**Kick-off: panel-sorting robot**

Furniture plants want to stop sorting cut panels by hand. We will build them a six-axis robot arm with a vacuum gripper. The plants run their machines with their own fitters and pay for every repair. Plan for 500 a year.

- **Job.** Take panels of 18 mm faced chipboard, 700 × 1,140 mm and 9.5 kg, on edge from a rack, and lay them flat on conveyors. The rack's face is 2.8 m from the arm's upright axis. In the upper row the panels' middles are 2.2 m above the floor. Each panel has 30 mm free beside it. Racks and conveyors stand all round, so there may be no dead sector.
- **Other tools.** The same arm will carry heavier tools elsewhere: 210 kg in all, at 2.9 m reach to the wrist centre. Their centre of mass lies up to 250 mm in front of the flange and 200 mm off its axis. They have the ISO 9409-1-125 face with M10 screws.
- **Speed.** At least 100°/s in the three main axes and 150°/s in the wrist.
- **Surroundings.** Fine wood dust; IP65. Power comes from a 400 V cabinet that we buy separately, air at 6 bar from the plant. If power fails, the arm must hold its load.
- **Floor.** The foot may be 1.4 m across. The whole machine stays under 1.8 t, so that a 2 t fork-lift with forks of 150 × 50 mm can move it.
- **Repair.** Two fitters must be able to change any motor within a shift, and the taught positions must still hold afterwards.
- **Cost.** Aim for works costs of 38,000 euros without the cabinet.

Processes and suppliers are open.

## Design

**The shoulder carries the problem**

The panel is light, so the 210 kg tool sizes the arm. It weighs 210 × 9.81 = 2,060 N. I put the shoulder 350 mm off the upright axis, make the link arm 1,350 mm long, and set the wrist centre 1,200 mm along the arm and 115 mm above its axis. Laid out straight, that is 350 + 1,350 + 1,205 = 2,905 mm.

My gripper holds the panel with its near edge 430 mm ahead of the wrist centre and its middle 145 mm below it. For the upper row the wrist must therefore stand 2.37 m out and 2.35 m up. With the base on the floor the shoulder is 0.675 m high, and the wrist would be 2.62 m from it. The arm has 2.56 m. An 800 mm pedestal brings the distance down to 2.20 m.

Stretched out, the tool's centre is up to 3.06 m from A2 and asks 6,300 N m. I estimate another 5,500 N m for links, motors and wrist, so A2 sees about 11,800 N m. That is two thirds more than the 7,000 N m reducer I want there can take, so I balance the link. A coil spring that pulls 29.4 kN at one end of a 241 mm stroke and 42.7 kN at the other has a rate of 55 N/mm and stores 16.5 kJ. At 195 J/kg that is 85 kg of wire. A hydraulic cylinder with two 0.95 l nitrogen accumulators does the same in far less room.

Bore 55 and rod 30 leave 1,669 mm². The stroke displaces 0.40 l and lifts the oil from 176 to about 256 bar. That is 42.7 kN on a lever of 191 mm, or 8,200 N m. About 3,600 N m is left for the drive. Over the whole range I expect at most 5,700, against a reducer rated 7,000. When the rupture disc opens, at 330 bar at the latest, the barrel's 7.5 mm wall sees 33 × 55 / 15 = 121 MPa; its S355 yields at 355.

A3 could be driven from the shoulder through a parallel rod, which saves about 75 kg at the elbow, or 990 N m at A2. But rod and link fall into line at the ends of the swing, and I want 275° there. The motor goes to the elbow. The tool asks up to 3,530 N m of A3 and the wrist about 770; the reducer is rated 4,900.

The link arm is held from one side, which leaves the other free for the motors. It is a closed box with 15 mm walls. Even the full 11,800 N m at its waist gives only about 25 MPa, so stiffness decides.

**More than one turn, with the cables inside**

A fixed stop on A1 would cost the width of its own dog and leave a dead sector. Instead a dog on the reducer's case pushes a buffered slider 60 mm along a slot in the base, and the travel ends at ±186°. The harness rises through the hollow reducer. It twists over 1,350 mm of free length, which is 137° a metre for ±185°; the cable is made for 180°.

With the arm stretched I estimate 3,800 kg m² about A1. Its peak torque of 12,000 N m reaches full speed in 0.7 s.

**A thin wrist, driven from behind**

Motors in the wrist would be simple, but heavy where weight costs most. I put the A4 and A5 motors behind the elbow, where they help to balance the arm, and run two line shafts forward. Each shaft is 727 mm long and turns at up to 6,940 rpm. A solid 20 mm steel shaft would whirl at about 4,600. An aluminium tube of 35 × 2 comes to 10,600 on rigid ends; I expect 9,700 on its soft couplings, still to be tested.

The A6 motor sits inside the arm and drives a core shaft through the hollow A5 shaft. Spur pinions of 50 mm pitch diameter run at up to 18 m/s, so I buy ground gears.

The tool's centre lies 506 mm from the A5 axis at worst. That is 1,040 N m, against 1,300 rated for A4 and for A5. A6 needs 410 and has 800.

**Getting into the rack**

Six flat suction plates stand on 10 mm blades. Blade and plate, with its air fitting, take 26 mm beside the panel, and everything else stays behind its edge. This panel covers five of the six plates, so each has its own ejector and valve. Held flat by its edge, the panel asks 9.5 × 9.81 × 0.29 = 27 N m, or 5.4 N m a plate. A plate holds 400 N × 0.04 m = 16 N m.

The hose runs over the arm through a spring-loaded guide with 270 mm of stroke. It can't follow a full turn, so with this gripper the controller keeps A4 within ±45°, A5 within ±60° and A6 within ±90°.

**What 500 a year and 38,000 euros allow**

Dies for castings of this size would not pay at 500 a year, and welded housings would need long jigging. Base, column and link arm are sand-cast in ductile iron: it is cheap, and more than twice as stiff as aluminium for the same wall. The arm, the wrist body and the swing housing hang far out, so they are cast in A356-T6. Draft is 1.5° as a rule, and most machined faces have 3 mm of stock. Brackets and flat covers are laser-cut, and bent where they need it; the wrist's shafts and the counterbalance's pins are turned from 42CrMo4. The pedestal is welded plate, faced after welding.

Cost and spares also settle the motors. A1, A2 and A3 share one 6.6 kW type, and A4 and A5 share a 3 kW type. Reducers, bearings, gears, couplings and seals are bought.

**Putting it together, and taking it apart**

Column, A1 reducer and base are joined first and set on the pedestal. Link arm and arm follow. The wrist is built and shimmed on the bench, slid into the arm and bolted. The line shafts go in from the rear, then their motors. The counterbalance is pinned on empty and then charged; harness, hose and gripper come last.

The resolvers repeat every motor turn, so each axis needs a zero that survives a repair. A1 to A5 have a gauge cartridge over a notch, and A6 has a setting pin. Dowels clock the notched reducer cases to their links. The A2 and A3 stops bear on 20 mm dowels: 17,000 N m at 242 mm is 70 kN, or 223 MPa in shear. Their buffers are renewed after a crash at speed. But such a crash asks far more than the drives do: on A1 the stretched arm brings ½ × 3,800 × 2.15² = 8,800 J, and a buffer crushed by its whole 30 mm would still pass on 290 kN. The stops and buffers of A1 to A3 must be sized anew for that energy before release.

**Check against the brief**

- Reach: met, but only just. A2 ends 5° short of level, which leaves 350 + 1,350 × cos 5° + 1,205 = 2,900 mm.
- 210 kg at the given centre: met on rated torque at every axis; the links' share is an estimate.
- Upper row: met, with 0.35 m of reach in hand. Lower rows are missed: drawing a panel out by its 0.7 m brings the wrist in to 1.67 m, where A5, held to ±60°, keeps the panel's middle at least 1.55 m up. The hose must let A5 bend further; how far depends on where the lower rows and the conveyors lie, which we must ask the buyer.
- Gap of 30 mm: 26 mm with the lips pressed flat, so only 4 mm are left; to be tested. On the way in the lips stand free, and their supplier must first say how much higher. The sixth plate also needs 115 mm free above the panel.
- Laying flat: missed where the conveyor stands out 130 mm or more beyond the panel's edge, because the panel sensor's nose then reaches 2 mm below the panel, and the gripper's back plate, 158 mm behind the edge, hangs 131 mm below it. A6 is at −90°, the end of its range with this gripper. The cup arms must move by more than 131 mm toward the panel, so that it hangs lowest. The sensor that looks at the panel's edge would have to follow, and its 24 mm nut is thicker than the panel. A new place for it, and a run of the hose that clears the conveyor, have to be worked out first.
- No dead sector: met, ±185°.
- Speed: met by the motors' top speeds. A3 is the slowest main axis at 112°/s, A5 the slowest in the wrist at 172°/s. In their worst poses, though, A2 and A3 would need up to 11.4 and 8.4 kW at their full speeds, against 6.6 kW rated, and A4 and A5 up to 3.3 and 3.1 against 3; how long they can do that must be worked out from the motors' torque curves, and is to be tested.
- Tool face, 400 V supply and air at 6 bar: met.
- Holding without power: every motor has a spring brake, and each ejector has a check valve that keeps the vacuum for as long as the lips seal. Both are to be tested under full load. Lips can leak, so the assembly instructions let the arm run only inside a fence; fence and gate lock aren't in the model yet. A spring locks its gate and current opens it, so it stays shut when the power fails. A handle on the inside opens it at any time and stops the arm, so that nobody is shut in. The controller opens it only when the arm stands still and neither the vacuum switches nor the panel sensor report a panel: it has been set down or, if a motor has failed, dropped.
- IP65: to be tested. The connection box is an open hood, so the motor socket under it has a sealed shell and the data sockets are potted.
- Foot: met, 1,200 mm.
- Mass: met, 1,615 kg by estimate. The fork eyes take forks up to 200 × 90 mm and still need a proof load. The foot keeps the truck at least 600 mm from the upright axis, where a 2 t truck may carry less than 2 t; its load chart must be checked.
- Motor change: five motors come off from outside, A1's once the harness bracket above it is off. The brakes sit in the motors, so for A2 to A5 the tool comes off first, and for A2 and A3 the arm is propped under the wrist as well. A prop alone would let A2 swing up, because without a tool the cylinder's 8,200 N m beat the links' 5,500. So for A2, once the prop stands, the accumulators' oil, at most 0.6 l, is let out through the charging valve until the gauge reads zero. Then only weight is left. To make it pull one way, A3 first lays the arm level, on the side to which the link leans. The wrist is then at least 1.2 m out, and the prop carries at most 5,500 / 1.2 = 4,600 N. If A3's own motor has failed, A2 brings the arm within 45° of level, and the prop holds 770 N m. A 3 m steel prop for 10 kN and a hand pump with its hose must come with the arm; both have still to be added to its pieces. With the hose still on, A2's new motor swings the bare links, 5,500 N m against 7,000 rated, to the angle where the cylinder is charged to 180 bar. For A6 the whole wrist must come out, since the hatch reaches only its plugs. That is the price of the thin arm; the shift limit is to be tested there and at A2.
- Taught positions after a repair: to be tested.
- Cost: not costed; quotes for the castings and the bought drives are needed before release, to set against the 38,000 euros.

**What the gripper still lacks**

Two changes are not in the model that follows: a hose that lets A5 bend further, for the lower rows, and cup arms that make the panel hang lowest, for laying it flat. They hold up only the gripper's first panel job.

design.py (build123d, millimetres) builds the pieces and their assembly, and ends with product, the parts list, where each made piece names the folder of its shop programs. Its other words: bodies: what moves as one, the first standing still; joins: how the copies of a body hold; joints: a tree, each at 0 in the pose drawn; stops: copies that meet at the end of a range; loops: pins that close a linkage; couples: gears, screws, belts and cables; followers: pushed along until they touch; springs: their two ends; cables: drawn only; order: each copy with the way it comes from, and how far; show: about six seconds of the product at work; stands: false if it is held, hung or bolted down; mounted: what a wall, door or bench holds; pushed: stays until it is moved on; yearly: how many are made in a year; spec: the ratings, loads, sizes and flows of such a product; drives: what moves each axis; tools: tool points with their payload. Part 1 of 7:

FILE: design.py
"""Six-axis heavy robot arm, 210 kg at 2.9 m, on a pedestal, with a vacuum gripper for furniture panels."""
import math
from bisect import bisect
from collections import namedtuple
from functools import cache
from itertools import accumulate

from build123d import *


# ---------------------------------------------------------------- axes and pose
PEDESTAL_H = 800
SHOULDER_X, SHOULDER_Z = 350, 675
LINK_L = 1350
ARM_RISE, ARM_L = 115, 1200
FLANGE_X = 215
POSE = {"A1": 0, "A2": -119, "A3": 129, "A4": 0, "A5": -10, "A6": 0}
LIMITS = {"A1": (-185, 185), "A2": (-140, -5), "A3": (-120, 155), "A4": (-350, 350), "A5": (-125, 125), "A6": (-350, 350)}
GRIPPER_LIMITS = {"A4": (-45, 45), "A5": (-60, 60), "A6": (-90, 90)}  # set in the controller whenever this gripper and its hose are fitted
SPEEDS = {"A1": 123, "A2": 115, "A3": 112, "A4": 179, "A5": 172, "A6": 219}
MASTERING = {"A1": 0, "A2": -90, "A3": 90, "A4": 0, "A5": 0, "A6": 0}  # where each gauge pin drops into its notch
PAYLOAD_KG = 210

# ---------------------------------------------------------------- shop sizes and standards
STOCK = 3  # on the machined faces of castings
DRAFT = 1.5
LEAD = 0.6  # lead-in chamfer
SEAL_LEAD, SEAL_START = 20, {42: 38.7, 80: 75.5}  # DIN 3760: the taper that leads a lip onto a shaft, and the diameter at which it starts
PLAY = 0.04  # off a shaft or spigot that slides into an H7 bore
TIGHT = 0.1  # on a shaft that is pressed in
DOWEL_OVER, DOWEL_ROOM = 0.02, 0.2  # a hardened dowel is so much over its size, and is shut in between two blind holes with so much room at each end
SWORD_FITS = {8: (0.02, 0.01), 20: (0.035, 0.02)}  # a flat-sided pin's shank is so much over its size (r6), and its head so much under (g6)
PITCH = {3: 0.5, 4: 0.7, 5: 0.8, 6: 1, 8: 1.25, 10: 1.5, 12: 1.75, 16: 2, 24: 3}
CLEARANCE = {3: 3.2, 4: 4.5, 5: 5.5, 6: 6.6, 8: 9, 10: 11, 12: 13.5, 16: 17.5, 24: 25}
CAP_HEAD = {3: (5.5, 2.5), 4: (7, 3), 5: (8.5, 4), 6: (10, 5), 8: (13, 6), 10: (16, 8), 12: (18, 10), 16: (24, 14)}  # ISO 4762: head, key
Clip = namedtuple("Clip", "groove ring slot lug back hole gap wide", defaults=(0,))
SHAFT_CLIP = {15: Clip(14.3, 1, 1.1, 3.6, 2.2, 1.7, 3.3, 3.4), 20: Clip(19, 1.2, 1.3, 4, 2.6, 2, 3.6, 4), 25: Clip(23.9, 1.2, 1.3, 4.4, 3, 2, 4.2, 4),
              35: Clip(33, 1.5, 1.6, 5.6, 3.9, 2.5, 5, 5), 60: Clip(57, 2, 2.15, 7.4, 5.8, 2.5, 6.3, 5)}  # DIN 471
BORE_CLIP = {47: Clip(49.5, 1.75, 1.85, 6.4, 4.4, 2.5, 7.3), 52: Clip(55, 2, 2.15, 6.7, 4.7, 2.5, 7.6), 62: Clip(65, 2, 2.15, 7.3, 5.5, 2.5, 8.1)}  # DIN 472
WeldNut = namedtuple("WeldNut", "flats high hole")
WELD_NUT = WeldNut(10, 4, 7)  # DIN 929 M5
Key = namedtuple("Key", "w h l sunk")  # DIN 6885 A
KEY_5, KEY_6, KEY_8, COUPLING_KEY = Key(5, 5, 16, 3), Key(6, 6, 25, 3.5), Key(8, 7, 14, 4), Key(5, 5, 20, 3)
Bearing = namedtuple("Bearing", "bore d w")
PINION_BEARING, CROSS_BEARING, SLEEVE_BEARING = Bearing(20, 47, 14), Bearing(25, 52, 15), Bearing(35, 62, 14)  # 6204, 6205, 6007
CORE_BEARING, MITRE_BEARING = Bearing(15, 24, 5), Bearing(15, 28, 7)  # 6802 and 6902, at the core shaft's rear and behind its mitre gear
SWING_BEARING, EYE_BEARING = Bearing(70, 100, 16), Bearing(40, 62, 40)  # 6914, NA6908
WHEEL_BEARING, IDLER_BEARING, CENTRE_BEARING = Bearing(35, 47, 7), Bearing(15, 35, 16), Bearing(100, 125, 13)  # 61807 behind the A5 wheel, 3202, 61820 on A1's centre gear
SLEEVE_SEAL, PINION_SEAL, CORE_SEAL = Bearing(80, 100, 10), Bearing(20, 35, 7), Bearing(15, 21, 4)
CARRIER_SEAL, NECK_SEAL = Bearing(42, 68, 7), Bearing(42, 62, 7)  # on the hollow shaft; the wrist body is dry between them
ROD_SEAL, PISTON_SEAL, WIPER = Bearing(30, 38, 7), Bearing(45, 55, 7), Bearing(30, 38, 5)
ROD_GUIDE, PISTON_GUIDE = Bearing(30, 33, 9.7), Bearing(52, 55, 9.7)
CARTRIDGE_THREAD, CARTRIDGE_REACH, CARTRIDGE_ROOM = (12, 1), 25, 28  # gauge cartridge: its shoulder stands so far from the notch

# ---------------------------------------------------------------- bought drives
Plug = namedtuple("Plug", "thread d length aside rise")
MAIN_PLUG, POWER_PLUG, SIGNAL_PLUG = Plug(40, 46, 70, -28, 30), Plug(23, 27, 52, -18, 22), Plug(17, 21, 52, 18, 22)
Servo = namedtuple("Servo", "side length spigot pcd screw flange shaft shaft_l key plug plug_way")
MAIN_SERVO = Servo(192, 310, 180, 215, 12, 16, 32, 42, Key(10, 8, 32, 5), MAIN_PLUG, -1)
WRIST_SERVO = Servo(126, 275, 110, 130, 8, 14, 20, 40, KEY_6, POWER_PLUG, 1)
HAND_SERVO = Servo(96, 250, 80, 100, 6, 12, 15, 30, COUPLING_KEY, POWER_PLUG, -1)  # lies inside the arm
SPIGOT_H = 4
# Cycloidal reducers, measured from the output face: case from CASE_FROM to case_to, its flange from flange_from to flange_to
Reducer = namedtuple("Reducer", "d pilot hub length case_to flange_from flange_to pcd count screw hub_pcd hub_count hub_screw bore pins pin throw cranks sun planet fan", defaults=(0, 0, 0, 0))
# pins: in the case, one more than a disc has lobes; cranks: the crankshafts' radius; sun, planet: teeth of the spur stage; fan: the angle of each group of carrier screws
A1_GEAR = Reducer(480, 400, 350, 120, 120, 40, 110, 440, 16, 16, 270, 15, 16, 90, pins=62, pin=8, throw=2, cranks=105, sun=58, planet=47, fan=56)
A2_GEAR = Reducer(395, 353, 305, 150, 125, 45, 80, 374, 20, 12, 236, 15, 16, 56, pins=95, pin=6, throw=1.2, cranks=76, sun=20, planet=56, fan=54)
A3_GEAR = Reducer(325, 284, 240, 112, 95, 35, 65, 304, 20, 12, 176, 12, 16, 56, pins=100, pin=4, throw=0.9, cranks=66, sun=25, planet=63, fan=56)
A4_GEAR = Reducer(250, 210, 170, 85, 80, 38, 60, 230, 16, 10, 122, 12, 10, CARRIER_SEAL.d, pins=111, pin=3, throw=0.6)
A5_GEAR = Reducer(220, 180, 146, 75, 72, 25, 45, 200, 12, 8, 110, 15, 10, 46, pins=121, pin=2, throw=0.45)
A6_GEAR = Reducer(200, 160, 130, 56, 54, 15, 31, 180, 12, 8, 100, 12, 8, 30, pins=156, pin=1.5, throw=0.3)
CASE_FROM, PILOT_DEPTH = 8, 6
INPUT_HUB_D, SPUR_W, CENTRE_TEETH = 52, 14, (25, 125)  # A1's pinion, and the large rim of its centre gear
CENTRE_SEATS = (A1_GEAR.length - CENTRE_BEARING.w - 2, A1_GEAR.length + 2 * SPUR_W + 8)  # of the centre gear's bearings: in the carrier, in the column
Notch = namedtuple("Notch", "radius angle turned")  # of the gauge pin about the reducer's axis, and how far its link has turned on the case at mastering
NOTCHES = {A1_GEAR: Notch(A1_GEAR.d / 2, 33.75, -MASTERING["A1"]), A2_GEAR: Notch(165, 135, MASTERING["A2"]), A3_GEAR: Notch(131, 200, -MASTERING["A3"]),
           A4_GEAR: Notch(117, 0, -MASTERING["A4"]), A5_GEAR: Notch(82, 180, -MASTERING["A5"]), A6_GEAR: Notch(73, 105, -MASTERING["A6"])}
LOCATOR, LOCATOR_OUT = (8, 24), 8  # dowels that clock each notched case to its link; A1's gauge bracket has a round and a flat-sided one
A1_NOTCH_Z, SETTING_PIN = 85, 6  # A1's notch lies on the rim of its case; A6 is set with a loose pin through the gripper

# ---------------------------------------------------------------- pedestal and base
PEDESTAL_D, PEDESTAL_WALL, PEDESTAL_PLATE, PEDESTAL_HOLE = 960, 10, 30, 400
PEDESTAL_HUB = 500  # the top is faced after welding, from its rim in to this diameter
FOOT_D, FOOT_HOLE, ANCHOR_PCD, ANCHOR_D = 1200, 820, 1090, 46
BASE_W, BASE_R, BASE_PLATE, BASE_TOP, BASE_ROOF = 830, 468, 28, 250, 210
BASE_BOLT = (325, 245)
BASE_PIN_Y, BASE_PIN, BASE_PIN_SUNK = 375, (20, 45), 20
BASE_BELL = [(262, BASE_PLATE, 50), (204, 190, 150), (200, BASE_TOP + PILOT_DEPTH + STOCK)]
BASE_ROOM = [(268, -STOCK), (240, 24, 30), (186, 175, 80), (183, BASE_ROOF - STOCK, 16)]
BASE_WINDOW = (150, 110, 125)  # wide, high, at z
SUMP, DRAIN_Z = (240, 2), 230  # the recess that gathers A1's oil under the carrier, and the height of its drain
# A1's trailing stop: a dog on the reducer's case carries a slider along until its buffer meets the end of a slot, so that A1 turns more than once round
SCALLOP, DOG_R, DOG_DROP = (202, 38, 15), 250, 31  # round the screw heads of A1's case: in to that radius, wide, corner
LEDGE, LEDGE_UNDER, LEDGE_LEG = (-203, 206, 348), 186, 24  # bridges the window inside the connection box: at x, long, wide
SLIDER, SLIDER_X, SLIDER_FINGER, SLOT_Z = (63, 80, 43), -236, (50, 30, 74), 212
KEEPER, KEEPER_X = (42, 260, 12), -277
GAUGE_FOOT, GAUGE_W = (203, 225), 50  # the bracket of A1's gauge cartridge: its heel's radius and z
BASE_THREADS = [(213, 243), (204, 311)]  # for levelling screws
BOX_X, BOX_W, BOX_TOP, BOX_SHEET, BOX_FOOT = -440, 360, 345, 3, 32
BLANK_SPOTS = [(-85, 305), (-140, 305), (-85, 255), (-140, 255), (0, 75), (-70, 75), (-130, 75), (-130, 120)]
MOTOR_SOCKET, DATA_SOCKET, BUS_SOCKET, AIR_SOCKET, EARTH_SPOT = (80, 160), (80, 280), (20, 280), (-55, 198), (10, 150)
FORK_X, FORK_SHEET, FORK_FOOT = 190, 10, 85
FORK_RIM = [(310, 60), (400, 60), (505, 150, 20), (505, 285, 20), (258, 285, 20), (258, 130, 20)]  # y, z
FORK_WINDOW = (380, 212, 200, 90)  # y, z, wide, high
SLEEVE_D, SLEEVE_BORE, SLEEVE_FROM, SLEEVE_TOP, SLEEVE_GRIP = 80, 70, 205, 446, 25  # cable sleeve through A1
SLEEVE_COLLAR, LINER_BORE, LINER_MOUTH, LINER_OUT = (88, 6), 60, 67, 10  # the liner keeps the harness off the steel, and stands out at both ends
HARNESS_X, FRAME_EARTH = -316, (-350, -120)  # the harness's clamp and the earth point inside the connection box

# ---------------------------------------------------------------- rotating column
COLUMN_Z, COLUMN_SIDE = 360, 134
A1_MOTOR_X, A1_MOTOR_Z = -150, 460
A2_OUT, A2_MOTOR_Y = -163, 50
DRUM_R, DRUM_NEAR, DRUM_FAR, DISH_Y = 222, -151, 90, 43
PIVOT_X, PIVOT_Z, PIVOT_R, PIVOT_NEAR, PIVOT_FAR = -430, 625, 64, -240, 25
PIVOT_SEAT = (60, 100)
COLUMN_DOME = [(240, 394, 12), (178, 432, 60), (0, 440)]
# x, low, high, far side, near side, fullness
COLUMN_ROWS = [(-450, 585, 668, -16, 122, 4), (-400, 535, 672, -50, 128, 5), (-330, 472, 672, -105, 132, 6), (-255, 410, 672, -132, 134, 6), (-190, 385, 674, -134, 134, 6),
               (-50, 380, 695, -134, 134, 6), (50, 380, 745, -118, 134, 6), (140, 380, 825, -92, 133, 5.2), (240, 398, 878, -76, 130, 5), (350, 440, 885, -68, 122, 5), (440, 500, 850, -60, 110, 4)]
COLUMN_ROOM = [(-380, 550, 650, -40, 108, 4), (-330, 500, 654, -82, 114, 5), (-255, 440, 656, -114, 116, 6), (-190, 412, 656, -116, 116, 6), (-50, 405, 676, -116, 116, 6),
               (50, 405, 722, -100, 116, 6), (140, 405, 800, -74, 115, 5.2), (240, 420, 845, -56, 110, 5), (300, 445, 850, -50, 104, 5)]
BAY = (-100, 328, 228)  # opening over the A1 motor: at x, long, wide
DECK_X, DECK_Z = -335, 692
BRACKET_X, BRACKET_Z, BRACKET_W, BRACKET_SHEET, BRACKET_OUT = 90, 436, 60, 8, -415
BRACKET_BEND, BRACKET_LEG = 10, 56
PAD_Y = -137  # pads for stops and brackets, on column and arm
A2_LUG, A3_LUG = (242, 85), (190, 162)  # the link arm's stop lugs: radius and angle about their axes
STOP_BLOCK, BUFFER, OVERRUN = (72, 56, 44), (40, 30), 1  # the buffers stand one degree beyond the limits
STOP_PIN, STOP_PIN_SPOT, STOP_PIN_SUNK = (20, 45), (-14, 0), 25  # takes the 70 kN of a drive's peak torque in shear
COLUMN_BOSS = (150, 790)
COLUMN_THREADS = [(x, z) for x in (-210, -130, -50, 20) for z in (520, 600)]  # for further equipment
CORE_PLUG = (-243, -127, 635)
SHELF_X, SHELF_Z, SHELF_W, SHELF_OUT, SHELF_SHEET, SHELF_BEND = -170, 738, 130, -200, 6, 7  # the plate beside the resolver box, for tying up its leads
TONGUE_X, TONGUE_W, TONGUE_OUT = -294, 60, -340  # the shelf's tongue carries the harness over the barrel, behind the upper accumulator's sweep
BUNDLE_D, CLIP_AT, CLIP_WALL, CLIP_BAND, CLIP_REACH = 35, (-286, -325), 2.8, 15, 26  # the six lines to the arm, and their clip on the tongue
CABLE_TIE = (BUNDLE_D + 4, 8)
SHELF_NECK = (-270, -190, 680, -160)  # the shelf is cut back round the A1 motor's sockets: its neck from x to x, from z up, out to y
MAST_Z, MAST_W, MAST_FOOT = 790, 54, 26  # the bracket that grips the harness above A1
RDC_BOX, RDC_WALL, RDC_Y, RDC_LID, RDC_POST = (130, 200, 76), 5, -20, 5, 14
LID_FOAM, LID_POST, LID_PAD = 3, (8, 2), 22  # the lid is screwed down on four posts, and so squeezes its closed-cell gasket by a third
BOARD, BOARD_HOLES = (92, 150, 1.6), (80, 138)
BOARD_SOCKETS = [(26, -62), (-2, 44), (24, 60), (-28, 60), (-28, 44), (-2, 60), (24, 44)]  # supply and data, then A1 to A6

# ---------------------------------------------------------------- link arm: x from A2 to A3, z to its rear
LINK_IN, LINK_PARTING, LINK_OUT, LINK_TAPER, LINK_WALL = -185, -204, -380, 2.7, 15
ELBOW_R, HUB_R, HUB_OUT = 168, 192, -211
# x, z, and how far the flank leans in toward the outer face
LINK_REAR = [(1180, 133, 28), (1000, 99, 32), (800, 91, 34), (600, 95, 36), (400, 107, 44), (240, 137, 50)]
LINK_FRONT = [(240, -186, 46), (400, -170, 34), (600, -158, 26), (800, -151, 26), (1000, -149, 28), (1180, -157, 24)]
LINK_FOOT = [(134, 186, 36), (74, 242, 16), (20, 264, 9), (-27, 241, 9), (-43, 190, 9), (-45, 100, 9), (-45, 0, 9), (-45, -100, 9), (-32, -165, 18), (25, -193, 36), (110, -196, 50)]
ARCH = (102, 140, 130, 290)  # the opening over the shoulder: x of its crest, z of its rear side, the radius between, x where it runs out in front
POCKET_R, POCKET_FLOOR, POCKET_DROP, POCKET_PORT = 121, -238, 165, (-273, 52)
A3_OUT, A3_MOTOR_Y = -191, 70
ROD_PIN_X, ROD_PIN_Z, ROD_SLOT, ROD_PIN_FACE, ROD_PIN_L = 20, 200, (-252, -322), -368, 146
LINK_CLAMPS = [(175, -380, -45), (1000, -342, -10)]
LINK_BOSSES, BOSS_D, BOSS_Y = [(x, z) for x in (495, 640) for z in (24, -104)], 34, -363  # for further holders
LINK_THREADS = [(300, -90), (300, 30), (780, -80), (780, 20), (1110, -70), (1110, 50)]  # for further equipment
STOP_LUG_D, STOP_LUG_Y = 40, -153

# ---------------------------------------------------------------- counterbalance: x from its pivot to the rod pin
BALANCE_Y = -280
EYE_D, EYE_W, EYE_FLAT = 130, 74, 53
BARREL_D, BARREL_BORE, ROD_D = 70, 55, 30
EYE_SPIGOT, RUN_OUT, WELD_BEVEL = (55.8, 5), (56, 18), (59, 40)  # the spigot centres the barrel and backs the root of its weld; bevel: from that diameter, degrees to the axis
HEAD_BORE, BARREL_ENTRY, HEAD_ENTRY = 60, (59.5, 15), (62.5, 30)  # the piston's seal passes the galleries untouched, and a taper closes it
HEAD_FROM, HEAD_TO, HEAD_HALF, BARREL_SUNK = 385, 430, 140, 8
GLAND_D, GLAND_T, GLAND_SPIGOT, GLAND_NOSE = 100, 14, 14, (50, 10)
ACCUMULATOR_Z, ACCUMULATOR_D, ACCUMULATOR_L, GAUGE_Z, GALLERY_X = 112, 120, 150, 72, 406
ROD_L, ROD_THREAD, PISTON_L, PISTON_THREAD, SEAL_GAP = 450, (24, 34), 50, 36, 0.4  # only the guide rings touch barrel and rod
ROD_ENTRY = 28  # ISO 3601-2: a taper on each shoulder starts under the bore of the piston's O-ring and of the rod seal's lip
ROD_EYE_D, ROD_EYE_W, ROD_EYE_NECK = 90, 50, 84
BURST_BAR = 330  # the rupture disc is open by the accumulators' rating; in work the oil stands at 176 to 256 bar
BELLOWS_FOLDS, BELLOWS_BORE, BELLOWS_D = 11, 34, 78  # deep enough for the stroke of 241

# ---------------------------------------------------------------- arm: x from A3 to the wrist
ARM_REAR, ARM_END, ARM_WALL, ARM_HUB_R = -165, 680, 12, 172
# x, low, high, half width, fullness
ARM_ROWS = [(ARM_REAR - STOCK, 72, 228, 137, 6), (-100, 30, 228, 137, 5), (0, -60, 228, 135, 4.5), (130, -108, 228, 133, 4.2), (260, -70, 230, 130, 3.6),
            (420, -22, 235, 126, 2.6), (560, -10, 240, 125, 2.1), (ARM_END + STOCK, -10, 240, 125, 2)]
SUMP_Z, SUMP_R, SUMP_WALL = -20, 137, 10  # A3's gear room lies low, to clear the drive shafts above it
CARRIER_ROOM, NECK_BORE = (236, 37), (198, 38)  # bored behind the pilots, round A3's carrier and round the coupling hubs: diameter, deep
ARM_PORT = (320, 85, 64)  # cable way through both sides: x, z, diameter
ARM_CLAMP, ARM_CLAMP_TURN, STAY_W, STAY_LEG = (330, -330, 120), 15, 142, 40  # the elbow conduit's end hangs under a stay, and points at the cable way
ARM_THREADS = [(270, 20), (230, 165), (510, 110)]  # closed by set screws
HATCH, HATCH_D, HATCH_RIM, HATCH_T = (425, 130, 75), 100, 132, 3  # on the far side, over the A6 motor's plugs
HATCH_RUBBER, GASKET_SQUEEZE = 2, 0.3
HUB_RIB = (-24, 28, 16, 120)  # along the rear of the hub: at z, deep, thick, long
POST_X, POST_TOP = (110, 410), 249
SHAFT_ANGLE = 28.8  # of the A4 and A5 shafts above the level, seen from the wrist axis
SHAFT_D = 20
COUPLING_D, COUPLING_L, COUPLING_GAP, SPIDER_T, JAW_ANGLE = 40, 25, 16, 12, 30  # jaw couplings, size 19
DRIVE_TUBE = (35, 2)  # on its two spiders it whirls at 9700 rpm, and runs at 6900

# ---------------------------------------------------------------- wrist: x from the wrist centre
WRIST_D, WRIST_SPIGOT, CASE_FLOOR = 250, 200, -478
A4_OUT, A5_OUT, A6_OUT = -340, 141, 199
MODULE, PINION_TEETH, WHEEL_TEETH, IDLER_TEETH, GEAR_W, BACKLASH = 2, 25, 50, 33, 16, 0.1  # ground teeth, at 15 to 18 m/s
PINION, A4_WHEEL, A5_WHEEL = (PINION_TEETH, 25), (WHEEL_TEETH, 60), (WHEEL_TEETH, 35)  # teeth, bore; the cross gears are pinions too
A4_WHEEL_X, A5_WHEEL_X = -450, -472  # rear faces
PINION_END, PINION_SEAT = -566, -512
Mitre = namedtuple("Mitre", "module teeth face bore hub front back key keys shim")  # front, back: the circlip and the shoulder, from the apex
BIG_MITRE, SMALL_MITRE = Mitre(2.5, 32, 12, 35, 50, 36, 60, KEY_8, 1, 45), Mitre(2, 21, 8, 15, 28, 14, 32, KEY_5, 2, 21)
SPIRAL, SHIM_T = 35, 1  # the shim behind each mitre gear is chosen to set contact and backlash, the one in front to take up the end play
HOLLOW_FROM, HOLLOW_TO, HOLLOW_D, HOLLOW_BORE = CASE_FLOOR - WHEEL_BEARING.w, -SMALL_MITRE.back, NECK_SEAL.bore, 20
HOLLOW_TUBE, SEAL_TRACK = 45, 15  # between its two seal tracks the hollow shaft stays as drawn
CORE_FROM, CORE_SEAT, SHAFT_TIP = -509, -476, 11
MOTOR_BOSS, HUB_ROOM = 116, 52  # on the gear case, round the A6 motor's coupling; it is hollowed for the hubs beside it
SLEEVE_TIGHT = 0.02  # of the seal sleeve on the trunnion, where the swing bearing keeps it against the shoulder: the bearing seat under it closes by 0.007
CROSS_X, CROSS_SEAT, CROSS_GEAR_AT, CROSS_END = 110, 58, 110, 130  # between the two cross shafts; along -y
IDLER_SUNK, SWING_FLOAT = 8, 1  # the reducer locates A5, so the bearing on the other side floats
OIL_WAYS = [(133, -28), (133, 28)]  # from the cross gears' room to the A6 reducer: x, z
# x, half width, half height, fullness
WRIST_ROWS = [(A4_OUT - PILOT_DEPTH - STOCK, 104, 104, 2), (-300, 104, 104, 2), (-255, 101, 101, 2), (-215, 90, 88, 2.1), (-186, 72, 67, 2.4), (-158, 59, 51, 3), (-110, 57, 48, 3.2), (-25, 57, 48, 3.2)]
WRIST_ROOM = [(-302, 88, 88, 2), (-255, 89, 89, 2), (-220, 78, 76, 2.1), (-190, 61, 56, 2.4), (-160, 48, 40, 2.8), (-135, 46, 38, 3), (-100, 45, 38, 3)]
HEAD_R, HEAD_NEAR, BARREL_R, BARREL_FROM = 72, -60, 112, 48
TRUNNION_SHOULDER, TRUNNION_END = -76, -93
SWING_IN, SWING_FLOOR, SWING_OUT, COVER_H = -63, -106, -132, 24
OVAL = [(-86, 0), (-72, 46), (-38, 74), (5, 82), (60, 81), (110, 81), (151, 70), (180, 41), (191, 0)]  # half of the cover's outline
GEAR_ROOM_R, COVER_SCREW_R = 60, 68
COVER_RIDGE = (150, 30, 6)  # the cover's face rises in facets to a ridge: long, wide, high
CHEEK_R, CHEEK_T, CHEEK_LUG, LUG_ROOT = 108, 25, (142, 46, 168), (62, 104)  # lug: at x, thick, high; nearer than that y it is only so high
A5_BOSS = (-136, 83, 46, 56)  # carries the two buffers of A5: x, y, square, high
A4_EAR = (134, 26)  # for the gauge cartridge: out to y, high
# Tool flange to ISO 9409-1-125: pitch circle 125, M10, pin 10 H7, recess 80 H7, rim 160 h8
TOOL_D, TOOL_PCD, TOOL_RECESS, TOOL_PIN = 160, 125, (80, 8), (10, 20)

# ---------------------------------------------------------------- dress pack and gripper
CONDUIT_D, WEAR_SLEEVE = 70, (86, 34)
Clamp = namedtuple("Clamp", "bore height screws")
HOSE_CLAMP, TUBE_CLAMP, CLAMP_W, CLAMP_FOOT = Clamp(CONDUIT_D, 52, 112), Clamp(100, 84, 142), 32, 10
Star = namedtuple("Star", "d thick radius lines")  # a slit rubber insert that grips the lines on a circle
TRUNK_STAR, ARM_STAR = Star(72, 24, 23, (12, 12, 10, 10, 10, 12, 8, 12, 6)), Star(66, 16, 21, (12, 6, 10, 6, 10, 6, 10, 6, 12, 8))
ARM_STAR_Y = 130  # of its outer face
TRAY_SHEET, TRAY_EDGE, TRAY_LIP = 5, -166, 26
TRAY_RIM = [(500, TRAY_EDGE, 10), (500, 60, 30), (120, 60, 60), (-20, 195, 60), (-570, 195, 170), (-570, TRAY_EDGE, 170)]
GUIDE_Y, GUIDE_FROM, GUIDE_L, GUIDE_WALL, GUIDE_CLAMPS, HOSE_ANCHOR = -72, -30, 520, 3, (15, 455), (-80, 120)
TRUMPET, COLLAR_L, GUIDE_SPRING = (122, 30, 25), 30, (6, 93, 17, 560)  # spring: wire, outside, coils, free length
HOSE_STROKE, COLLAR_NOSE = 270, 79  # the collar's nose guides the spring, and meets the front mouth before the spring is solid
ADAPTER_L = 45
BACK_X, BACK_T = FLANGE_X + ADAPTER_L, 12
BACK_RIM = [(105, 520), (138, 485), (138, 130), (92, 90), (92, -400), (138, -440), (138, -490), (110, -520)]  # half of the outline: y, z
BACK_WINDOW = (104, 345, 40, 130)  # y, z, wide, high
FINGER_Z, FINGER, FINGER_Y = (490, 340, 110, -110, -340, -490), (130, 40, 50), -57
BLADE = (250, 10, 50)  # blade and cup stand 26 off the panel, and so enter the rack's gaps; all else stays behind the panel's edge
# A cup draws the panel onto the rigid rim of its plate with 400 N, and so holds 16 N m; lying flat, the panel asks 5.4 N m of each of five
CUP_X, CUP_D, CUP_H, CUP_PLATE, CUP_RIM = 490, 100, 16, 12, 88
SIDE_T, SIDE_W = 6, 130
TOOL_CLAMP, VALVE_AT, EJECTOR_AT, REGULATOR_AT = (300, -362), (360, -215), (350, 0), (360, 340)
PANEL = (700, 18, 1140)
PANEL_AT = (780, FINGER_Y + FINGER[1] / 2 + BLADE[1] + CUP_H + PANEL[1] / 2, -145)

# ---------------------------------------------------------------- frames of the links
X, Y, Z = Vector(1, 0, 0), Vector(0, 1, 0), Vector(0, 0, 1)
BASE = Pos(0, 0, PEDESTAL_H)
COLUMN = BASE * Rot(0, 0, POSE["A1"])
LINK = COLUMN * Pos(SHOULDER_X, 0, SHOULDER_Z) * Rot(0, POSE["A2"], 0)
ARM = LINK * Pos(LINK_L, 0, 0) * Rot(0, POSE["A3"], 0)
FOREARM = ARM * Pos(ARM_L, 0, ARM_RISE)
WRIST = FOREARM * Rot(POSE["A4"], 0, 0)
SWING = WRIST * Rot(0, POSE["A5"], 0)
TOOL = SWING * Rot(POSE["A6"], 0, 0)
PIVOT = (COLUMN * Pos(PIVOT_X, BALANCE_Y, PIVOT_Z)).position
ROD_PIN = (LINK * Pos(ROD_PIN_X, BALANCE_Y, ROD_PIN_Z)).position
CYLINDER = Pos(PIVOT) * Rot(0, -math.degrees(math.atan2(ROD_PIN.Z - PIVOT.Z, ROD_PIN.X - PIVOT.X)), 0)
ROD = CYLINDER * Pos((ROD_PIN - PIVOT).length, 0, 0)
SHAFT_R = MODULE * (PINION_TEETH + WHEEL_TEETH) / 2
SPUR_RATIO, IDLER_RATIO, CENTRE_RATIO = WHEEL_TEETH / PINION_TEETH, IDLER_TEETH / PINION_TEETH, CENTRE_TEETH[1] / CENTRE_TEETH[0]
SHAFT_Y, SHAFT_Z = SHAFT_R * math.cos(math.radians(SHAFT_ANGLE)), SHAFT_R * math.sin(math.radians(SHAFT_ANGLE))
IDLER_Z = math.sqrt((MODULE * (PINION_TEETH + IDLER_TEETH)) ** 2 - CROSS_X ** 2) / 2
CASE_JOINT = ARM_END - ARM_L
CASE_REAR, CASE_FRONT = CASE_JOINT - PILOT_DEPTH, A4_OUT - A4_GEAR.flange_to
CORE_HUB_X = HOLLOW_FROM - 2 - COUPLING_L
A6_MOTOR_X = CORE_HUB_X - COUPLING_GAP - HAND_SERVO.shaft_l
SHAFT_FROM = ARM_REAR - ARM_L + WRIST_SERVO.shaft_l + COUPLING_GAP
SHAFT_L = PINION_END - COUPLING_GAP - SHAFT_FROM


# ================================================================ features
DRILL_POINT, HSS_POINT = (0.5 / math.tan(math.radians(angle / 2)) for angle in (140, 118))
Holes = namedtuple("Holes", "face spots d depth through thread pitch thread_depth reamed point", defaults=(False, 0, 0, 0, False, DRILL_POINT))  # drilled from the face inward
Seat = namedtuple("Seat", "face d height fit spigot", defaults=(False, 0))  # a round cut that stands on the face, round a spigot if there is one
Flat = namedtuple("Flat", "face w l height")  # a square cut that stands on the face
Groove = namedtuple("Groove", "face bore d height")
Keyway = namedtuple("Keyway", "face key")  # the face is the shaft's crown
Taper = namedtuple("Taper", "face start d angle", defaults=(SEAL_LEAD,))  # leads from the diameter start, on the face, onto a shaft or into a bore of d
Bolts = namedtuple("Bolts", "face spots size grip length")  # the face is the joint, and looks toward the heads
Fold = namedtuple("Fold", "at angle")  # at: the x in the flat where the bend begins
Sheet = namedtuple("Sheet", "flat thickness radius folds")
FLAT_CORNER = 10
K_FACTOR = 0.43


def at(origin, way, x_dir=None):
    """The plane at origin that looks along way."""
    return Plane(origin, x_dir=x_dir or (Y if abs(Vector(way).X) > 0.9 else X), z_dir=way)


def polar(r, angle, x=0, y=0):
    return x + r * math.cos(math.radians(angle)), y + r * math.sin(math.radians(angle))


def ring(pcd, count, start=0.5):
    return [polar(pcd / 2, (k + start) * 360 / count) for k in range(count)]


def corners(w, l):
    return [(i * w / 2, j * l / 2) for i in (-1, 1) for j in (-1, 1)]


def threaded(face, spots, size, length, pitch=None, through=False):
    pitch = pitch or PITCH[size]
    return Holes(face, spots, round(size - pitch + 0.01, 1), length + (0 if through else 2.5 * pitch), through, size, pitch, length)


def tapped(bolts, through=0):
    """The threads that a set of screws goes into."""
    return threaded(bolts.face, bolts.spots, bolts.size, through or bolts.length - bolts.grip + 2 * PITCH[bolts.size], through=bool(through))


def passing(bolts):
    """The holes that a set of screws goes through."""
    return Holes(bolts.face.offset(bolts.grip), bolts.spots, CLEARANCE[bolts.size], bolts.grip, True)


def sunk(bolts, depth, d=None):
    """Counterbores or spot faces under the heads."""
    return [Seat(Plane(head), d or CAP_HEAD[bolts.size][0] + 2, depth) for head in heads(bolts)]


def heads(bolts):
    return [bolts.face.location * Pos(u, v, bolts.grip) for u, v in bolts.spots]


def clip_groove(face, bore):
    return Groove(face, bore, BORE_CLIP[bore].groove, BORE_CLIP[bore].slot)


def outline(points):
    """A face through (u, v) corners; a third number rounds that corner."""
    face = Face(Wire.make_polygon([(p[0], p[1], 0) for p in points]))
    for u, v, *radius in points:
        if radius:
            face = face.fillet_2d(radius[0], [face.vertices().sort_by_distance((u, v, 0))[0]])
    return face if face.normal_at().Z > 0 else -face


def lever_rim(radius, reach, half, corner):
    """A circle that runs out along its tangents to a square end at x = reach."""
    angle = math.degrees(math.atan2(half, reach) + math.acos(radius / math.hypot(reach, half)))
    return (Face(Wire.make_circle(radius)) + outline([polar(radius, -angle), (reach, -half, corner), (reach, half, corner), polar(radius, angle), (0, 0)])).face()


def spun(points, plane=Plane.XY):
    """A solid of revolution through (radius, height) corners, about the plane's normal."""
    return Solid.revolve(plane.location * (Plane.XZ * outline(points)), 360, Axis(plane.origin, plane.z_dir))


def tube(d, bore, low, high, plane=Plane.XY):
    return spun([(bore / 2, low), (d / 2, low), (d / 2, high), (bore / 2, high)], plane)


def stepped(steps, start=0, lead=LEAD):
    """The outside of a turned piece from its (diameter, up to) steps, with both ends chamfered."""
    points = []
    for d, to in steps:
        points += [(d / 2, start), (d / 2, to)]
        start = to
    (r0, z0), (r1, z1) = points[0], points[-1]
    return [(r0 - lead, z0), (r0, z0 + abs(lead)), *points[1:-1], (r1, z1 - abs(lead)), (r1 - lead, z1)]


def turned(outside, inside=None, start=0):
    """Revolves a shaft or bush about z in the part that is being built."""
    bore = stepped(inside, start, -LEAD)[::-1] if inside else [(0, outside[-1][1]), (0, start)]
    revolve(Plane.XZ * outline(stepped(outside, start) + bore), Axis.Z)


def clipped(d, face, way):
    """The steps of a shaft up to the end of a circlip's groove; the ring bears at face and lies toward way."""
    groove, slot = SHAFT_CLIP[d].groove, SHAFT_CLIP[d].slot
    return [(d, min(face, face + way * slot)), (groove, max(face, face + way * slot))]


def pad(plane, w, l, height, radius, draft=DRAFT):
    """A block with round corners that tapers from the plane."""
    less = 2 * abs(height) * math.tan(math.radians(draft))
    foot, top = (outline([(i * (w - k) / 2, j * (l - k) / 2, radius) for i, j in ((-1, -1), (1, -1), (1, 1), (-1, 1))]).outer_wire() for k in (0, less))
    return Solid.make_loft([plane * foot, plane.offset(height) * top], ruled=True)


def crown(solid, plane, pull):
    """The low roof that gives draft to the solid's face on this plane; its ridge lies on the parting, through the plane's origin."""
    face = max((f for f in solid.faces().filter_by(plane) if abs(plane.to_local_coords(f.center()).Z) < 0.01), key=lambda f: f.area)
    side = Plane(plane.origin, x_dir=pull, z_dir=pull.cross(plane.z_dir))
    box = side.to_local_coords(face).bounding_box()
    reach = max(box.max.X, -box.min.X) + 5
    roof = outline([(-reach, -1), (reach, -1), (reach, 0), (0, reach / 56), (-reach, 0)])
    return Solid.extrude(face, plane.z_dir * 10) & Solid.extrude(side.offset(-1000) * roof, side.z_dir * 2000)


def rounded(solid, way, radius):
    """The solid with the rim of its last face along way rounded."""
    return solid.fillet(radius, solid.faces().sort_by(Axis((0, 0, 0), way))[-1].edges())


def cuts(feature):
    """What a machined feature takes away."""
    f = feature
    if isinstance(f, Holes):
        r = f.d / 2
        mouth = [(f.thread / 2, 0), (f.thread / 2, -f.thread_depth)] if f.thread else [(r + LEAD, 0), (r, -LEAD)] if f.reamed else [(r, 0)]
        core = [] if f.thread and f.through else [(r, -f.thread_depth), (r, -f.depth)] if f.thread else [(r, -f.depth)]
        shape = [(0, 0), *mouth, *core, (0, -f.depth - (0 if f.through else f.point * f.d))]
        return [spun(shape, f.face.shift_origin(f.face.from_local_coords(spot))) for spot in f.spots]
    if isinstance(f, Seat):
        r, s = f.d / 2, f.spigot / 2
        wall = [(r, f.height - LEAD), (r + LEAD, f.height)] if f.fit and not s else [(r, f.height)]
        middle = [(s - LEAD, f.height), (s, f.height - LEAD)] if f.fit and s else [(s, f.height)]
        return [spun([(s, 0), (r, 0), *wall, *middle], f.face)]
    if isinstance(f, Groove):
        return [tube(f.d, 0, 0, f.height, f.face)]
    if isinstance(f, Taper):
        r = (f.d + math.copysign(1, f.d - f.start)) / 2
        return [spun([(f.start / 2, 0), (r, 0), (r, -abs(r - f.start / 2) / math.tan(math.radians(f.angle)))], f.face)]
    if isinstance(f, Keyway):
        with BuildSketch(mode=Mode.PRIVATE) as slot:
            SlotOverall(f.key.l, f.key.w)
        return [Solid.extrude(f.face.offset(-f.key.sunk) * slot.face(), f.face.z_dir * f.key.h)]
    return [pad(f.face, f.w, f.l, f.height, FLAT_CORNER, 0)]


def machine(features):
    """Cuts the named features, one after the other, from the part that is being built."""
    for group in features.values():
        add([cut for f in (group if isinstance(group, list) else [group]) for cut in cuts(f)], mode=Mode.SUBTRACT)


def bend_length(thickness, radius):
    return math.pi / 2 * (radius + K_FACTOR * thickness)


def folded(sheet):
    """The flat bent at right angles along lines across x; what lies before the first fold stays on the xy plane."""
    t, r, place, start, parts = sheet.thickness, sheet.radius, Location(), -5000, []
    for fold in [*sheet.folds, Fold(5000, 0)]:
        strip = sheet.flat & outline([(start, -5000), (fold.at, -5000), (fold.at, 5000), (start, 5000)])
        parts += [place * Solid.extrude(face, Z * t) for face in strip.faces()]
        if fold.angle:
            start = fold.at + bend_length(t, r)
            zone = (sheet.flat & outline([(fold.at + 1, -5000), (start - 1, -5000), (start - 1, 5000), (fold.at + 1, 5000)])).bounding_box()
            height = t + r if fold.angle > 0 else -r
            edge = Plane.YZ.offset(fold.at) * outline([(zone.min.Y, 0), (zone.max.Y, 0), (zone.max.Y, t), (zone.min.Y, t)])
            parts.append(place * Solid.revolve(edge, 90, Axis((fold.at, 0, height), Y * -fold.angle)))
            place = place * Pos(fold.at, 0, height) * Rot(0, -fold.angle, 0) * Pos(-start, 0, -height)
    return parts


# ================================================================ sculpted bodies
def section(x, y0, y1, z0, z1, n, slope):
    """The outline across x, widest at z = 0; n: 2 an ellipse, 6 nearly square. Both halves lean in by slope."""
    y, half, edges = (y0 + y1) / 2, (y1 - y0) / 2, []
    for high in (z1, z0):
        lean = slope * abs(high)
        turns = [k * math.pi / 400 for k in range(401)]
        rise = [abs(math.sin(t)) ** (2 / n) if 0 < k < 400 else 0 for k, t in enumerate(turns)]
        fine = [(x, y + (half - lean * r) * math.copysign(abs(math.cos(t)) ** (2 / n), math.cos(t)), high * r) for t, r in zip(turns, rise)]
        run = [0, *accumulate(math.dist(a, b) for a, b in zip(fine, fine[1:]))]
        spots = [(bisect(run, s := run[-1] * k / 12) - 1, s) for k in range(1, 12)]
        points = [fine[0], *(tuple(a + (b - a) * (s - run[i]) / (run[i + 1] - run[i]) for a, b in zip(fine[i], fine[i + 1])) for i, s in spots), fine[-1]]
        ways = [Vector(0, -lean, way * high).normalized() * (run[-1] / 12) for way in (1, -1)]
        edges.append(Edge.make_spline([Vector(p) for p in points], ways, parameters=list(range(13)), scale=False))
    return Wire(edges)


def even(rows, count=20):
    """Rows at even steps, on curves through the given ones that never overshoot them."""
    steps = [math.hypot(b[0] - a[0], max(abs(v - u) for u, v in zip(a[1:5], b[1:5]))) for a, b in zip(rows, rows[1:])]
    rates = [[(v - u) / h for u, v in zip(a, b)] for a, b, h in zip(rows, rows[1:], steps)]
    slopes = [rates[0], *([2 * p * q / (p + q) if p * q > 0 else 0 for p, q in zip(a, b)] for a, b in zip(rates, rates[1:])), rates[-1]]
    out = []
    for i in range(count):
        s, k = i * sum(steps) / (count - 1), 0
        while k < len(steps) - 1 and s > steps[k]:
            s, k = s - steps[k], k + 1
        t, h = s / steps[k], steps[k]
        out.append([(1 + 2 * t) * (1 - t) ** 2 * a + t * (1 - t) ** 2 * h * p + t * t * (3 - 2 * t) * b + t * t * (t - 1) * h * q for a, b, p, q in zip(rows[k], rows[k + 1], slopes[k], slopes[k + 1])])
    return out


def body(rows, plane=Plane.XY, draft=DRAFT):
    """A smooth solid along x through rows (x, y0, y1, z0, z1, n); the plane is its parting."""
    return Solid.make_loft([plane * section(*row, math.tan(math.radians(draft))) for row in even(rows)])


def slab(rim, layers, near_edge, far_edge):
    """A solid along y on a smooth closed rim of (x, z, lean), anticlockwise. Each layer is (y, inset, share of the lean, taper along x); the outer edges are rounded."""
    spots = [Vector(x, z) for x, z, _ in rim]
    run = [0, *accumulate((b - a).length for a, b in zip(spots, spots[1:] + spots[:1]))]
    ways = [((p - spots[k - 1]).normalized() + (spots[(k + 1) % len(spots)] - p).normalized()).normalized() for k, p in enumerate(spots)]

    def wire(y, inset, share, taper):
        moved = [p + Vector(-way.Y, way.X) * (inset + share * lean) for p, way, (_, _, lean) in zip(spots, ways, rim)]
        points = [Vector(p.X, y + p.X * math.tan(math.radians(taper)), p.Y) for p in moved]
        spans = [b - a for a, b in zip(run, run[1:])]
        chords = [(b - a) / h for a, b, h in zip(points, points[1:] + points[:1], spans)]
        slopes = [(chords[k - 1] * spans[k] + chords[k] * spans[k - 1]) / (spans[k] + spans[k - 1]) for k in range(len(points))]
        return Wire([Edge.make_bezier(points[k], points[k] + slopes[k] * spans[k] / 3, points[k + 1] - slopes[k + 1] * spans[k] / 3, points[k + 1]) for k in range(-1, len(points) - 1)])

    def edge_band(face, next_layer, radius):
        top = (face[0], face[1] + radius, *face[2:])
        side = [a + (b - a) * radius / abs(next_layer[0] - face[0]) for a, b in zip(face, next_layer)]
        return [[(1 - t) ** 2 * a + 2 * t * (1 - t) * b + t * t * c for a, b, c in zip(top, face, side)] for t in ((0, 0.25, 0.5, 0.75, 1) if radius else (0,))]

    first, last = edge_band(layers[0], layers[1], far_edge), edge_band(layers[-1], layers[-2], near_edge)[::-1]
    flanks = [first[-1], *layers[1:-1], last[0]]
    bands = [face for band in (first, *zip(flanks, flanks[1:]), last) if len(band) > 1 for face in Shell.make_loft([wire(*layer) for layer in band]).faces()]
    return Solid(Shell([Face(wire(*first[0])), *bands, Face(wire(*last[-1]))]))


# ================================================================ teeth
def flank(module, teeth):
    """(radius, half the tooth's angle) from root to tip of a 20 degree involute tooth."""
    pitch, involute = module * teeth / 2, lambda a: math.tan(a) - a
    base, root = pitch * math.cos(math.radians(20)), pitch - 1.25 * module
    low, half = max(base, root), (math.pi * module - 2 * BACKLASH) / (4 * pitch) + involute(math.radians(20))
    radii = [low + (pitch + module - low) * k / 5 for k in range(6)]
    return [(r, math.degrees(half - involute(math.acos(min(base / r, 1))))) for r in ([root] if root < base - 0.3 else []) + radii]


def spur_outline(teeth):
    """The outline of a spur gear, with a tooth on +x."""
    side, step, edges = flank(MODULE, teeth), 360 / teeth, []
    (root, wide), (tip, narrow) = side[0], side[-1]
    for k in range(teeth):
        a = k * step
        edges += [Edge.make_spline([Vector(polar(r, a - h)) for r, h in side]), Edge.make_three_point_arc(polar(tip, a - narrow), polar(tip, a), polar(tip, a + narrow)),
                  Edge.make_spline([Vector(polar(r, a + h)) for r, h in side[::-1]]), Edge.make_three_point_arc(polar(root, a + wide), polar(root, a + step / 2), polar(root, a + step - wide))]
    return Face(Wire(edges))


def meshed(turn, teeth, toward, mate):
    """The angle of a gear's mate, which lies that way from it."""
    return (toward + 180 + ((toward - turn) * teeth - 180) / mate) % (360 / mate)


def ratio(g):
    """Turns of a reducer's input for one of its carrier, seen from the case."""
    return 1 + g.pins * g.planet / g.sun if g.cranks else 1 - g.pins


def sun_d(g):
    return 2 * g.cranks * g.sun / (g.sun + g.planet)


def hub_depth(bore, key):
    return bore / 2 + key.h - key.sunk + 0.3


def hub_keyway(bore, key, low, high):
    return Solid.make_box(hub_depth(bore, key), key.w, high - low, Plane((0, -key.w / 2, low)))


def keyway(d, z, key, side=1):
    """A keyway on the +x side of a shaft along z, or on the other."""
    return Keyway(at((side * d / 2, 0, z), X * side, Z), key)


def keyways(d, z, key, count):
    return [keyway(d, z, key, side) for side in (1, -1)[:count]]


def mitre_keyways(m, way=1):
    return keyways(m.bore, way * (m.front + m.back) / 2, m.key, m.keys)


def key_place(way):
    return way.face.offset(-way.key.sunk).location


# ================================================================ where the units sit, and their screws
def hub_spots(gear):
    """The screws of a reducer's carrier: in three groups between its crankshafts, or all round."""
    if not gear.cranks:
        return ring(gear.hub_pcd, gear.hub_count)
    each = gear.hub_count // 3
    return [polar(gear.hub_pcd / 2, 60 + 120 * g + gear.fan * (k / (each - 1) - 0.5)) for g in range(3) for k in range(each)]


def case_spots(gear):
    """The screws of a reducer's case; A1 has one at the front, for its stop dog."""
    return ring(gear.pcd, gear.count, 0 if gear is A1_GEAR else 0.5)


def facing(plane, z):
    """The plane at z along another one's normal, looking back."""
    return at(plane.offset(z).origin, -plane.z_dir, plane.x_dir)


def motor_bolts(servo, seat, length):
    return Bolts(seat, ring(servo.pcd, 4), servo.screw, servo.flange, length)


def pilot_seat(floor, spigot, depth):
    return Seat(floor, spigot, depth, True)  # H7; too wide for the boring head, so it is circled and then ground to size


def motor_pilot(servo, seat):
    return pilot_seat(seat.offset(-SPIGOT_H - 1), servo.spigot, SPIGOT_H + 1)


def clamp_bolts(clamp, face, length=25):
    return Bolts(face, [(0, -clamp.screws / 2), (0, clamp.screws / 2)], 8, CLAMP_FOOT, length)


def stop_face(x, z, radius, angle, way):
    """The pad of the stop block for a lug that has come round to that angle about (x, z); its x points the way that the buffer looks."""
    angle -= way * OVERRUN
    (px, pz), (dx, dz) = polar(-way * ((STOP_BLOCK[0] + STOP_LUG_D) / 2 + BUFFER[1]), angle + 90, *polar(radius, angle, x, z)), polar(way, angle + 90)
    return at((px, PAD_Y, pz), -Y, (dx, 0, dz))


def stop_bolts(face):
    return Bolts(face, [(14, -15), (14, 15)], 12, STOP_BLOCK[2] - 13, 55)


def stop_dowel(face, depth=STOP_PIN_SUNK):
    return Holes(face, [STOP_PIN_SPOT], STOP_PIN[0], depth + DOWEL_ROOM, reamed=True)


def through_walls(spots, near, far, depth):
    """M10 threads for further equipment, in line through both side walls of a casting."""
    return [threaded(at((0, near, 0), -Y), spots, 10, depth, through=True), threaded(at((0, far, 0), Y), [(x, -z) for x, z in spots], 10, 34, through=True)]


def notch_face(gear, seat=Plane.XY, turn=0):
    """The face of a reducer's case where the gauge pin meets it; it looks toward the pin."""
    radius, angle, _ = NOTCHES[gear]
    face = at((radius, 0, A1_NOTCH_Z), X, Z) if gear is A1_GEAR else at((radius, 0, CASE_FROM), -Z)
    return Plane(seat.location * Rot(0, 0, angle + turn) * face.location)


def case_dowel(gear, seat=Plane.XY):
    """Where the dowel of a reducer's case stands on the link, between the first two screws; its x points outward."""
    out = sum(map(Vector, case_spots(gear)[:2]), Vector()).normalized()
    return Plane(seat.location * at(out * gear.pcd / 2 + Z * gear.flange_to, -Z, out).location)


def dowel_hole(face, spots=((0, 0),)):
    return Holes(face, spots, LOCATOR[0], LOCATOR[1] - LOCATOR_OUT + DOWEL_ROOM, reamed=True)


def dowel_slot(face, depth=LOCATOR_OUT + DOWEL_ROOM, d=LOCATOR[0]):
    """Fits the dowel sideways only, since a pilot or another dowel centres the piece."""
    return Keyway(facing(face, 0), Key(d, depth, d + 2, depth))


def cartridge_thread(face, wall):
    return threaded(face, [(0, 0)], CARTRIDGE_THREAD[0], wall, CARTRIDGE_THREAD[1], True)


def within(frame, face):
    """A plane as seen from a piece that stands at frame."""
    return Plane(frame.inverse() * face.location)


def oil_port(face, wall):
    return [Seat(face, 26, 14), threaded(face, [(0, 0)], 16, wall, 1.5, True)]


# Each reducer's output face, looking toward its input
A1_SEAT = at((0, 0, BASE_TOP), Z)
A2_SEAT = at((0, A2_OUT, 0), Y)
A3_SEAT = at((0, A3_OUT, 0), Y)
A4_SEAT = at((A4_OUT, 0, 0), -X)
A5_SEAT = at((0, A5_OUT, 0), -Y)
A6_SEAT = at((A6_OUT, 0, 0), -X)
SHOULDER = at((SHOULDER_X, 0, SHOULDER_Z), Y)
ELBOW = at((LINK_L, 0, 0), Y)
ACROSS, ALONG = at((0, 0, 0), Y), at((0, 0, 0), X)
PIVOT_AXIS = at((PIVOT_X, 0, PIVOT_Z), Y)
ROD_PIN_AXIS = at((ROD_PIN_X, 0, ROD_PIN_Z), Y)
SHAFT_AXES = [at((0, side * SHAFT_Y, SHAFT_Z), X, (0, side * SHAFT_Y, SHAFT_Z)) for side in (-1, 1)]  # A4, A5
CROSS_AXES = [at((x, 0, 0), -Y, -X) for x in (0, CROSS_X)]
IDLER_AXIS = at((CROSS_X / 2, 0, IDLER_Z), -Y, -X)

CARTRIDGES = {axis: notch_face(gear, seat).offset(CARTRIDGE_REACH) for axis, gear, seat in
              (("A1", A1_GEAR, A1_SEAT), ("A2", A2_GEAR, A2_SEAT), ("A3", A3_GEAR, ELBOW.offset(A3_OUT)), ("A4", A4_GEAR, A4_SEAT), ("A5", A5_GEAR, A5_SEAT))}
CASE_DOWELS = {axis: case_dowel(gear, seat) for axis, gear, seat in
               (("A1", A1_GEAR, A1_SEAT), ("A2", A2_GEAR, SHOULDER.offset(A2_OUT)), ("A3", A3_GEAR, A3_SEAT), ("A4", A4_GEAR, A4_SEAT), ("A5", A5_GEAR, A5_SEAT), ("A6", A6_GEAR, A6_SEAT))}
WRIST_DOWEL, GAUGE_DOWELS = at((ARM_END, A4_GEAR.pcd / 2, ARM_RISE), X), [(32, -15), (32, 15)]
SETTING_SPOT = polar(NOTCHES[A6_GEAR].radius, -NOTCHES[A6_GEAR].angle)

BASE_BOLTS = Bolts(Plane.XY, corners(2 * BASE_BOLT[0], 2 * BASE_BOLT[1]) + corners(2 * BASE_BOLT[1], 2 * BASE_BOLT[0]), 24, BASE_PLATE - 1, 55)
BASE_PINS = [(0, -BASE_PIN_Y), (0, BASE_PIN_Y)]
FORK_SCREW_X, FORK_SCREW_Y = FORK_X - 58, (332, 378)
FORK_BOLTS = Bolts(Plane.XY.offset(BASE_PLATE), [s for y in FORK_SCREW_Y for s in corners(2 * FORK_SCREW_X, 2 * y)], 16, FORK_SHEET, 35)
BOX_BOLTS = Bolts(Plane.XY.offset(BASE_PLATE), [(x, side * (BOX_W / 2 + 20)) for x in (-385, -275) for side in (-1, 1)], 6, BOX_SHEET, 16)
PLATE_SCREW_X, PLATE_SCREW_Z = BOX_X + 20, (70, 300)
PLATE_BOLTS = [Bolts(at((PLATE_SCREW_X, side * (BOX_W / 2 - BOX_SHEET), 0), Y * side, Z), [(z, 0) for z in PLATE_SCREW_Z], 5, BOX_SHEET, 12) for side in (-1, 1)]
SOCKET_BOLTS = Bolts(at((BOX_X, *MOTOR_SOCKET), -X), corners(32, 130), 4, 5, 16)
ROUND_SOCKETS = (DATA_SOCKET, BUS_SOCKET, AIR_SOCKET)
LUG_T = 2
EARTH_BOLTS = [Bolts(face, [(0, 0)], 8, LUG_T, 16) for face in (at((BOX_X, *EARTH_SPOT), -X), at((*FRAME_EARTH, BASE_PLATE), Z, Y))]
HARNESS_BOLTS = clamp_bolts(HOSE_CLAMP, at((HARNESS_X, 0, BASE_PLATE), Z))
INPUT_BOLT = Bolts(facing(Plane.XY, -MAIN_SERVO.shaft_l), [(0, 0)], 10, 4, 25)  # draws the input gear onto the motor shaft
A1_HUB_BOLTS = Bolts(facing(A1_SEAT, 0), hub_spots(A1_GEAR), 16, BASE_TOP - BASE_ROOF, 65)
A1_CASE_BOLTS = Bolts(facing(A1_SEAT, A1_GEAR.flange_to), case_spots(A1_GEAR), 16, 40, 65)
DOG_BOLT = A1_CASE_BOLTS._replace(spots=A1_CASE_BOLTS.spots[:1], grip=85, length=110)
LEDGE_TOP = A1_SEAT.offset(PILOT_DEPTH)
KEEPER_BOLTS = Bolts(LEDGE_TOP, [(KEEPER_X - 5, y) for y in (-110, -40, 40, 110)], 12, KEEPER[2], 35)
SLIDER_TRAVEL = round(polar(DOG_R - 4, LIMITS["A1"][1] + OVERRUN - 180)[1] + (SCALLOP[1] + SLIDER_FINGER[1]) / 2)
GAUGE_FRAME = Rot(0, 0, NOTCHES[A1_GEAR].angle) * Pos(GAUGE_FOOT[0], 0, GAUGE_FOOT[1])
GAUGE_BOLTS = Bolts(Plane(GAUGE_FRAME), [(16, -13), (16, 13)], 8, BRACKET_SHEET, 20)
SHELF_BOLTS = Bolts(at((0, -COLUMN_SIDE, 0), -Y), COLUMN_THREADS[1:4:2], 10, SHELF_SHEET, 25)
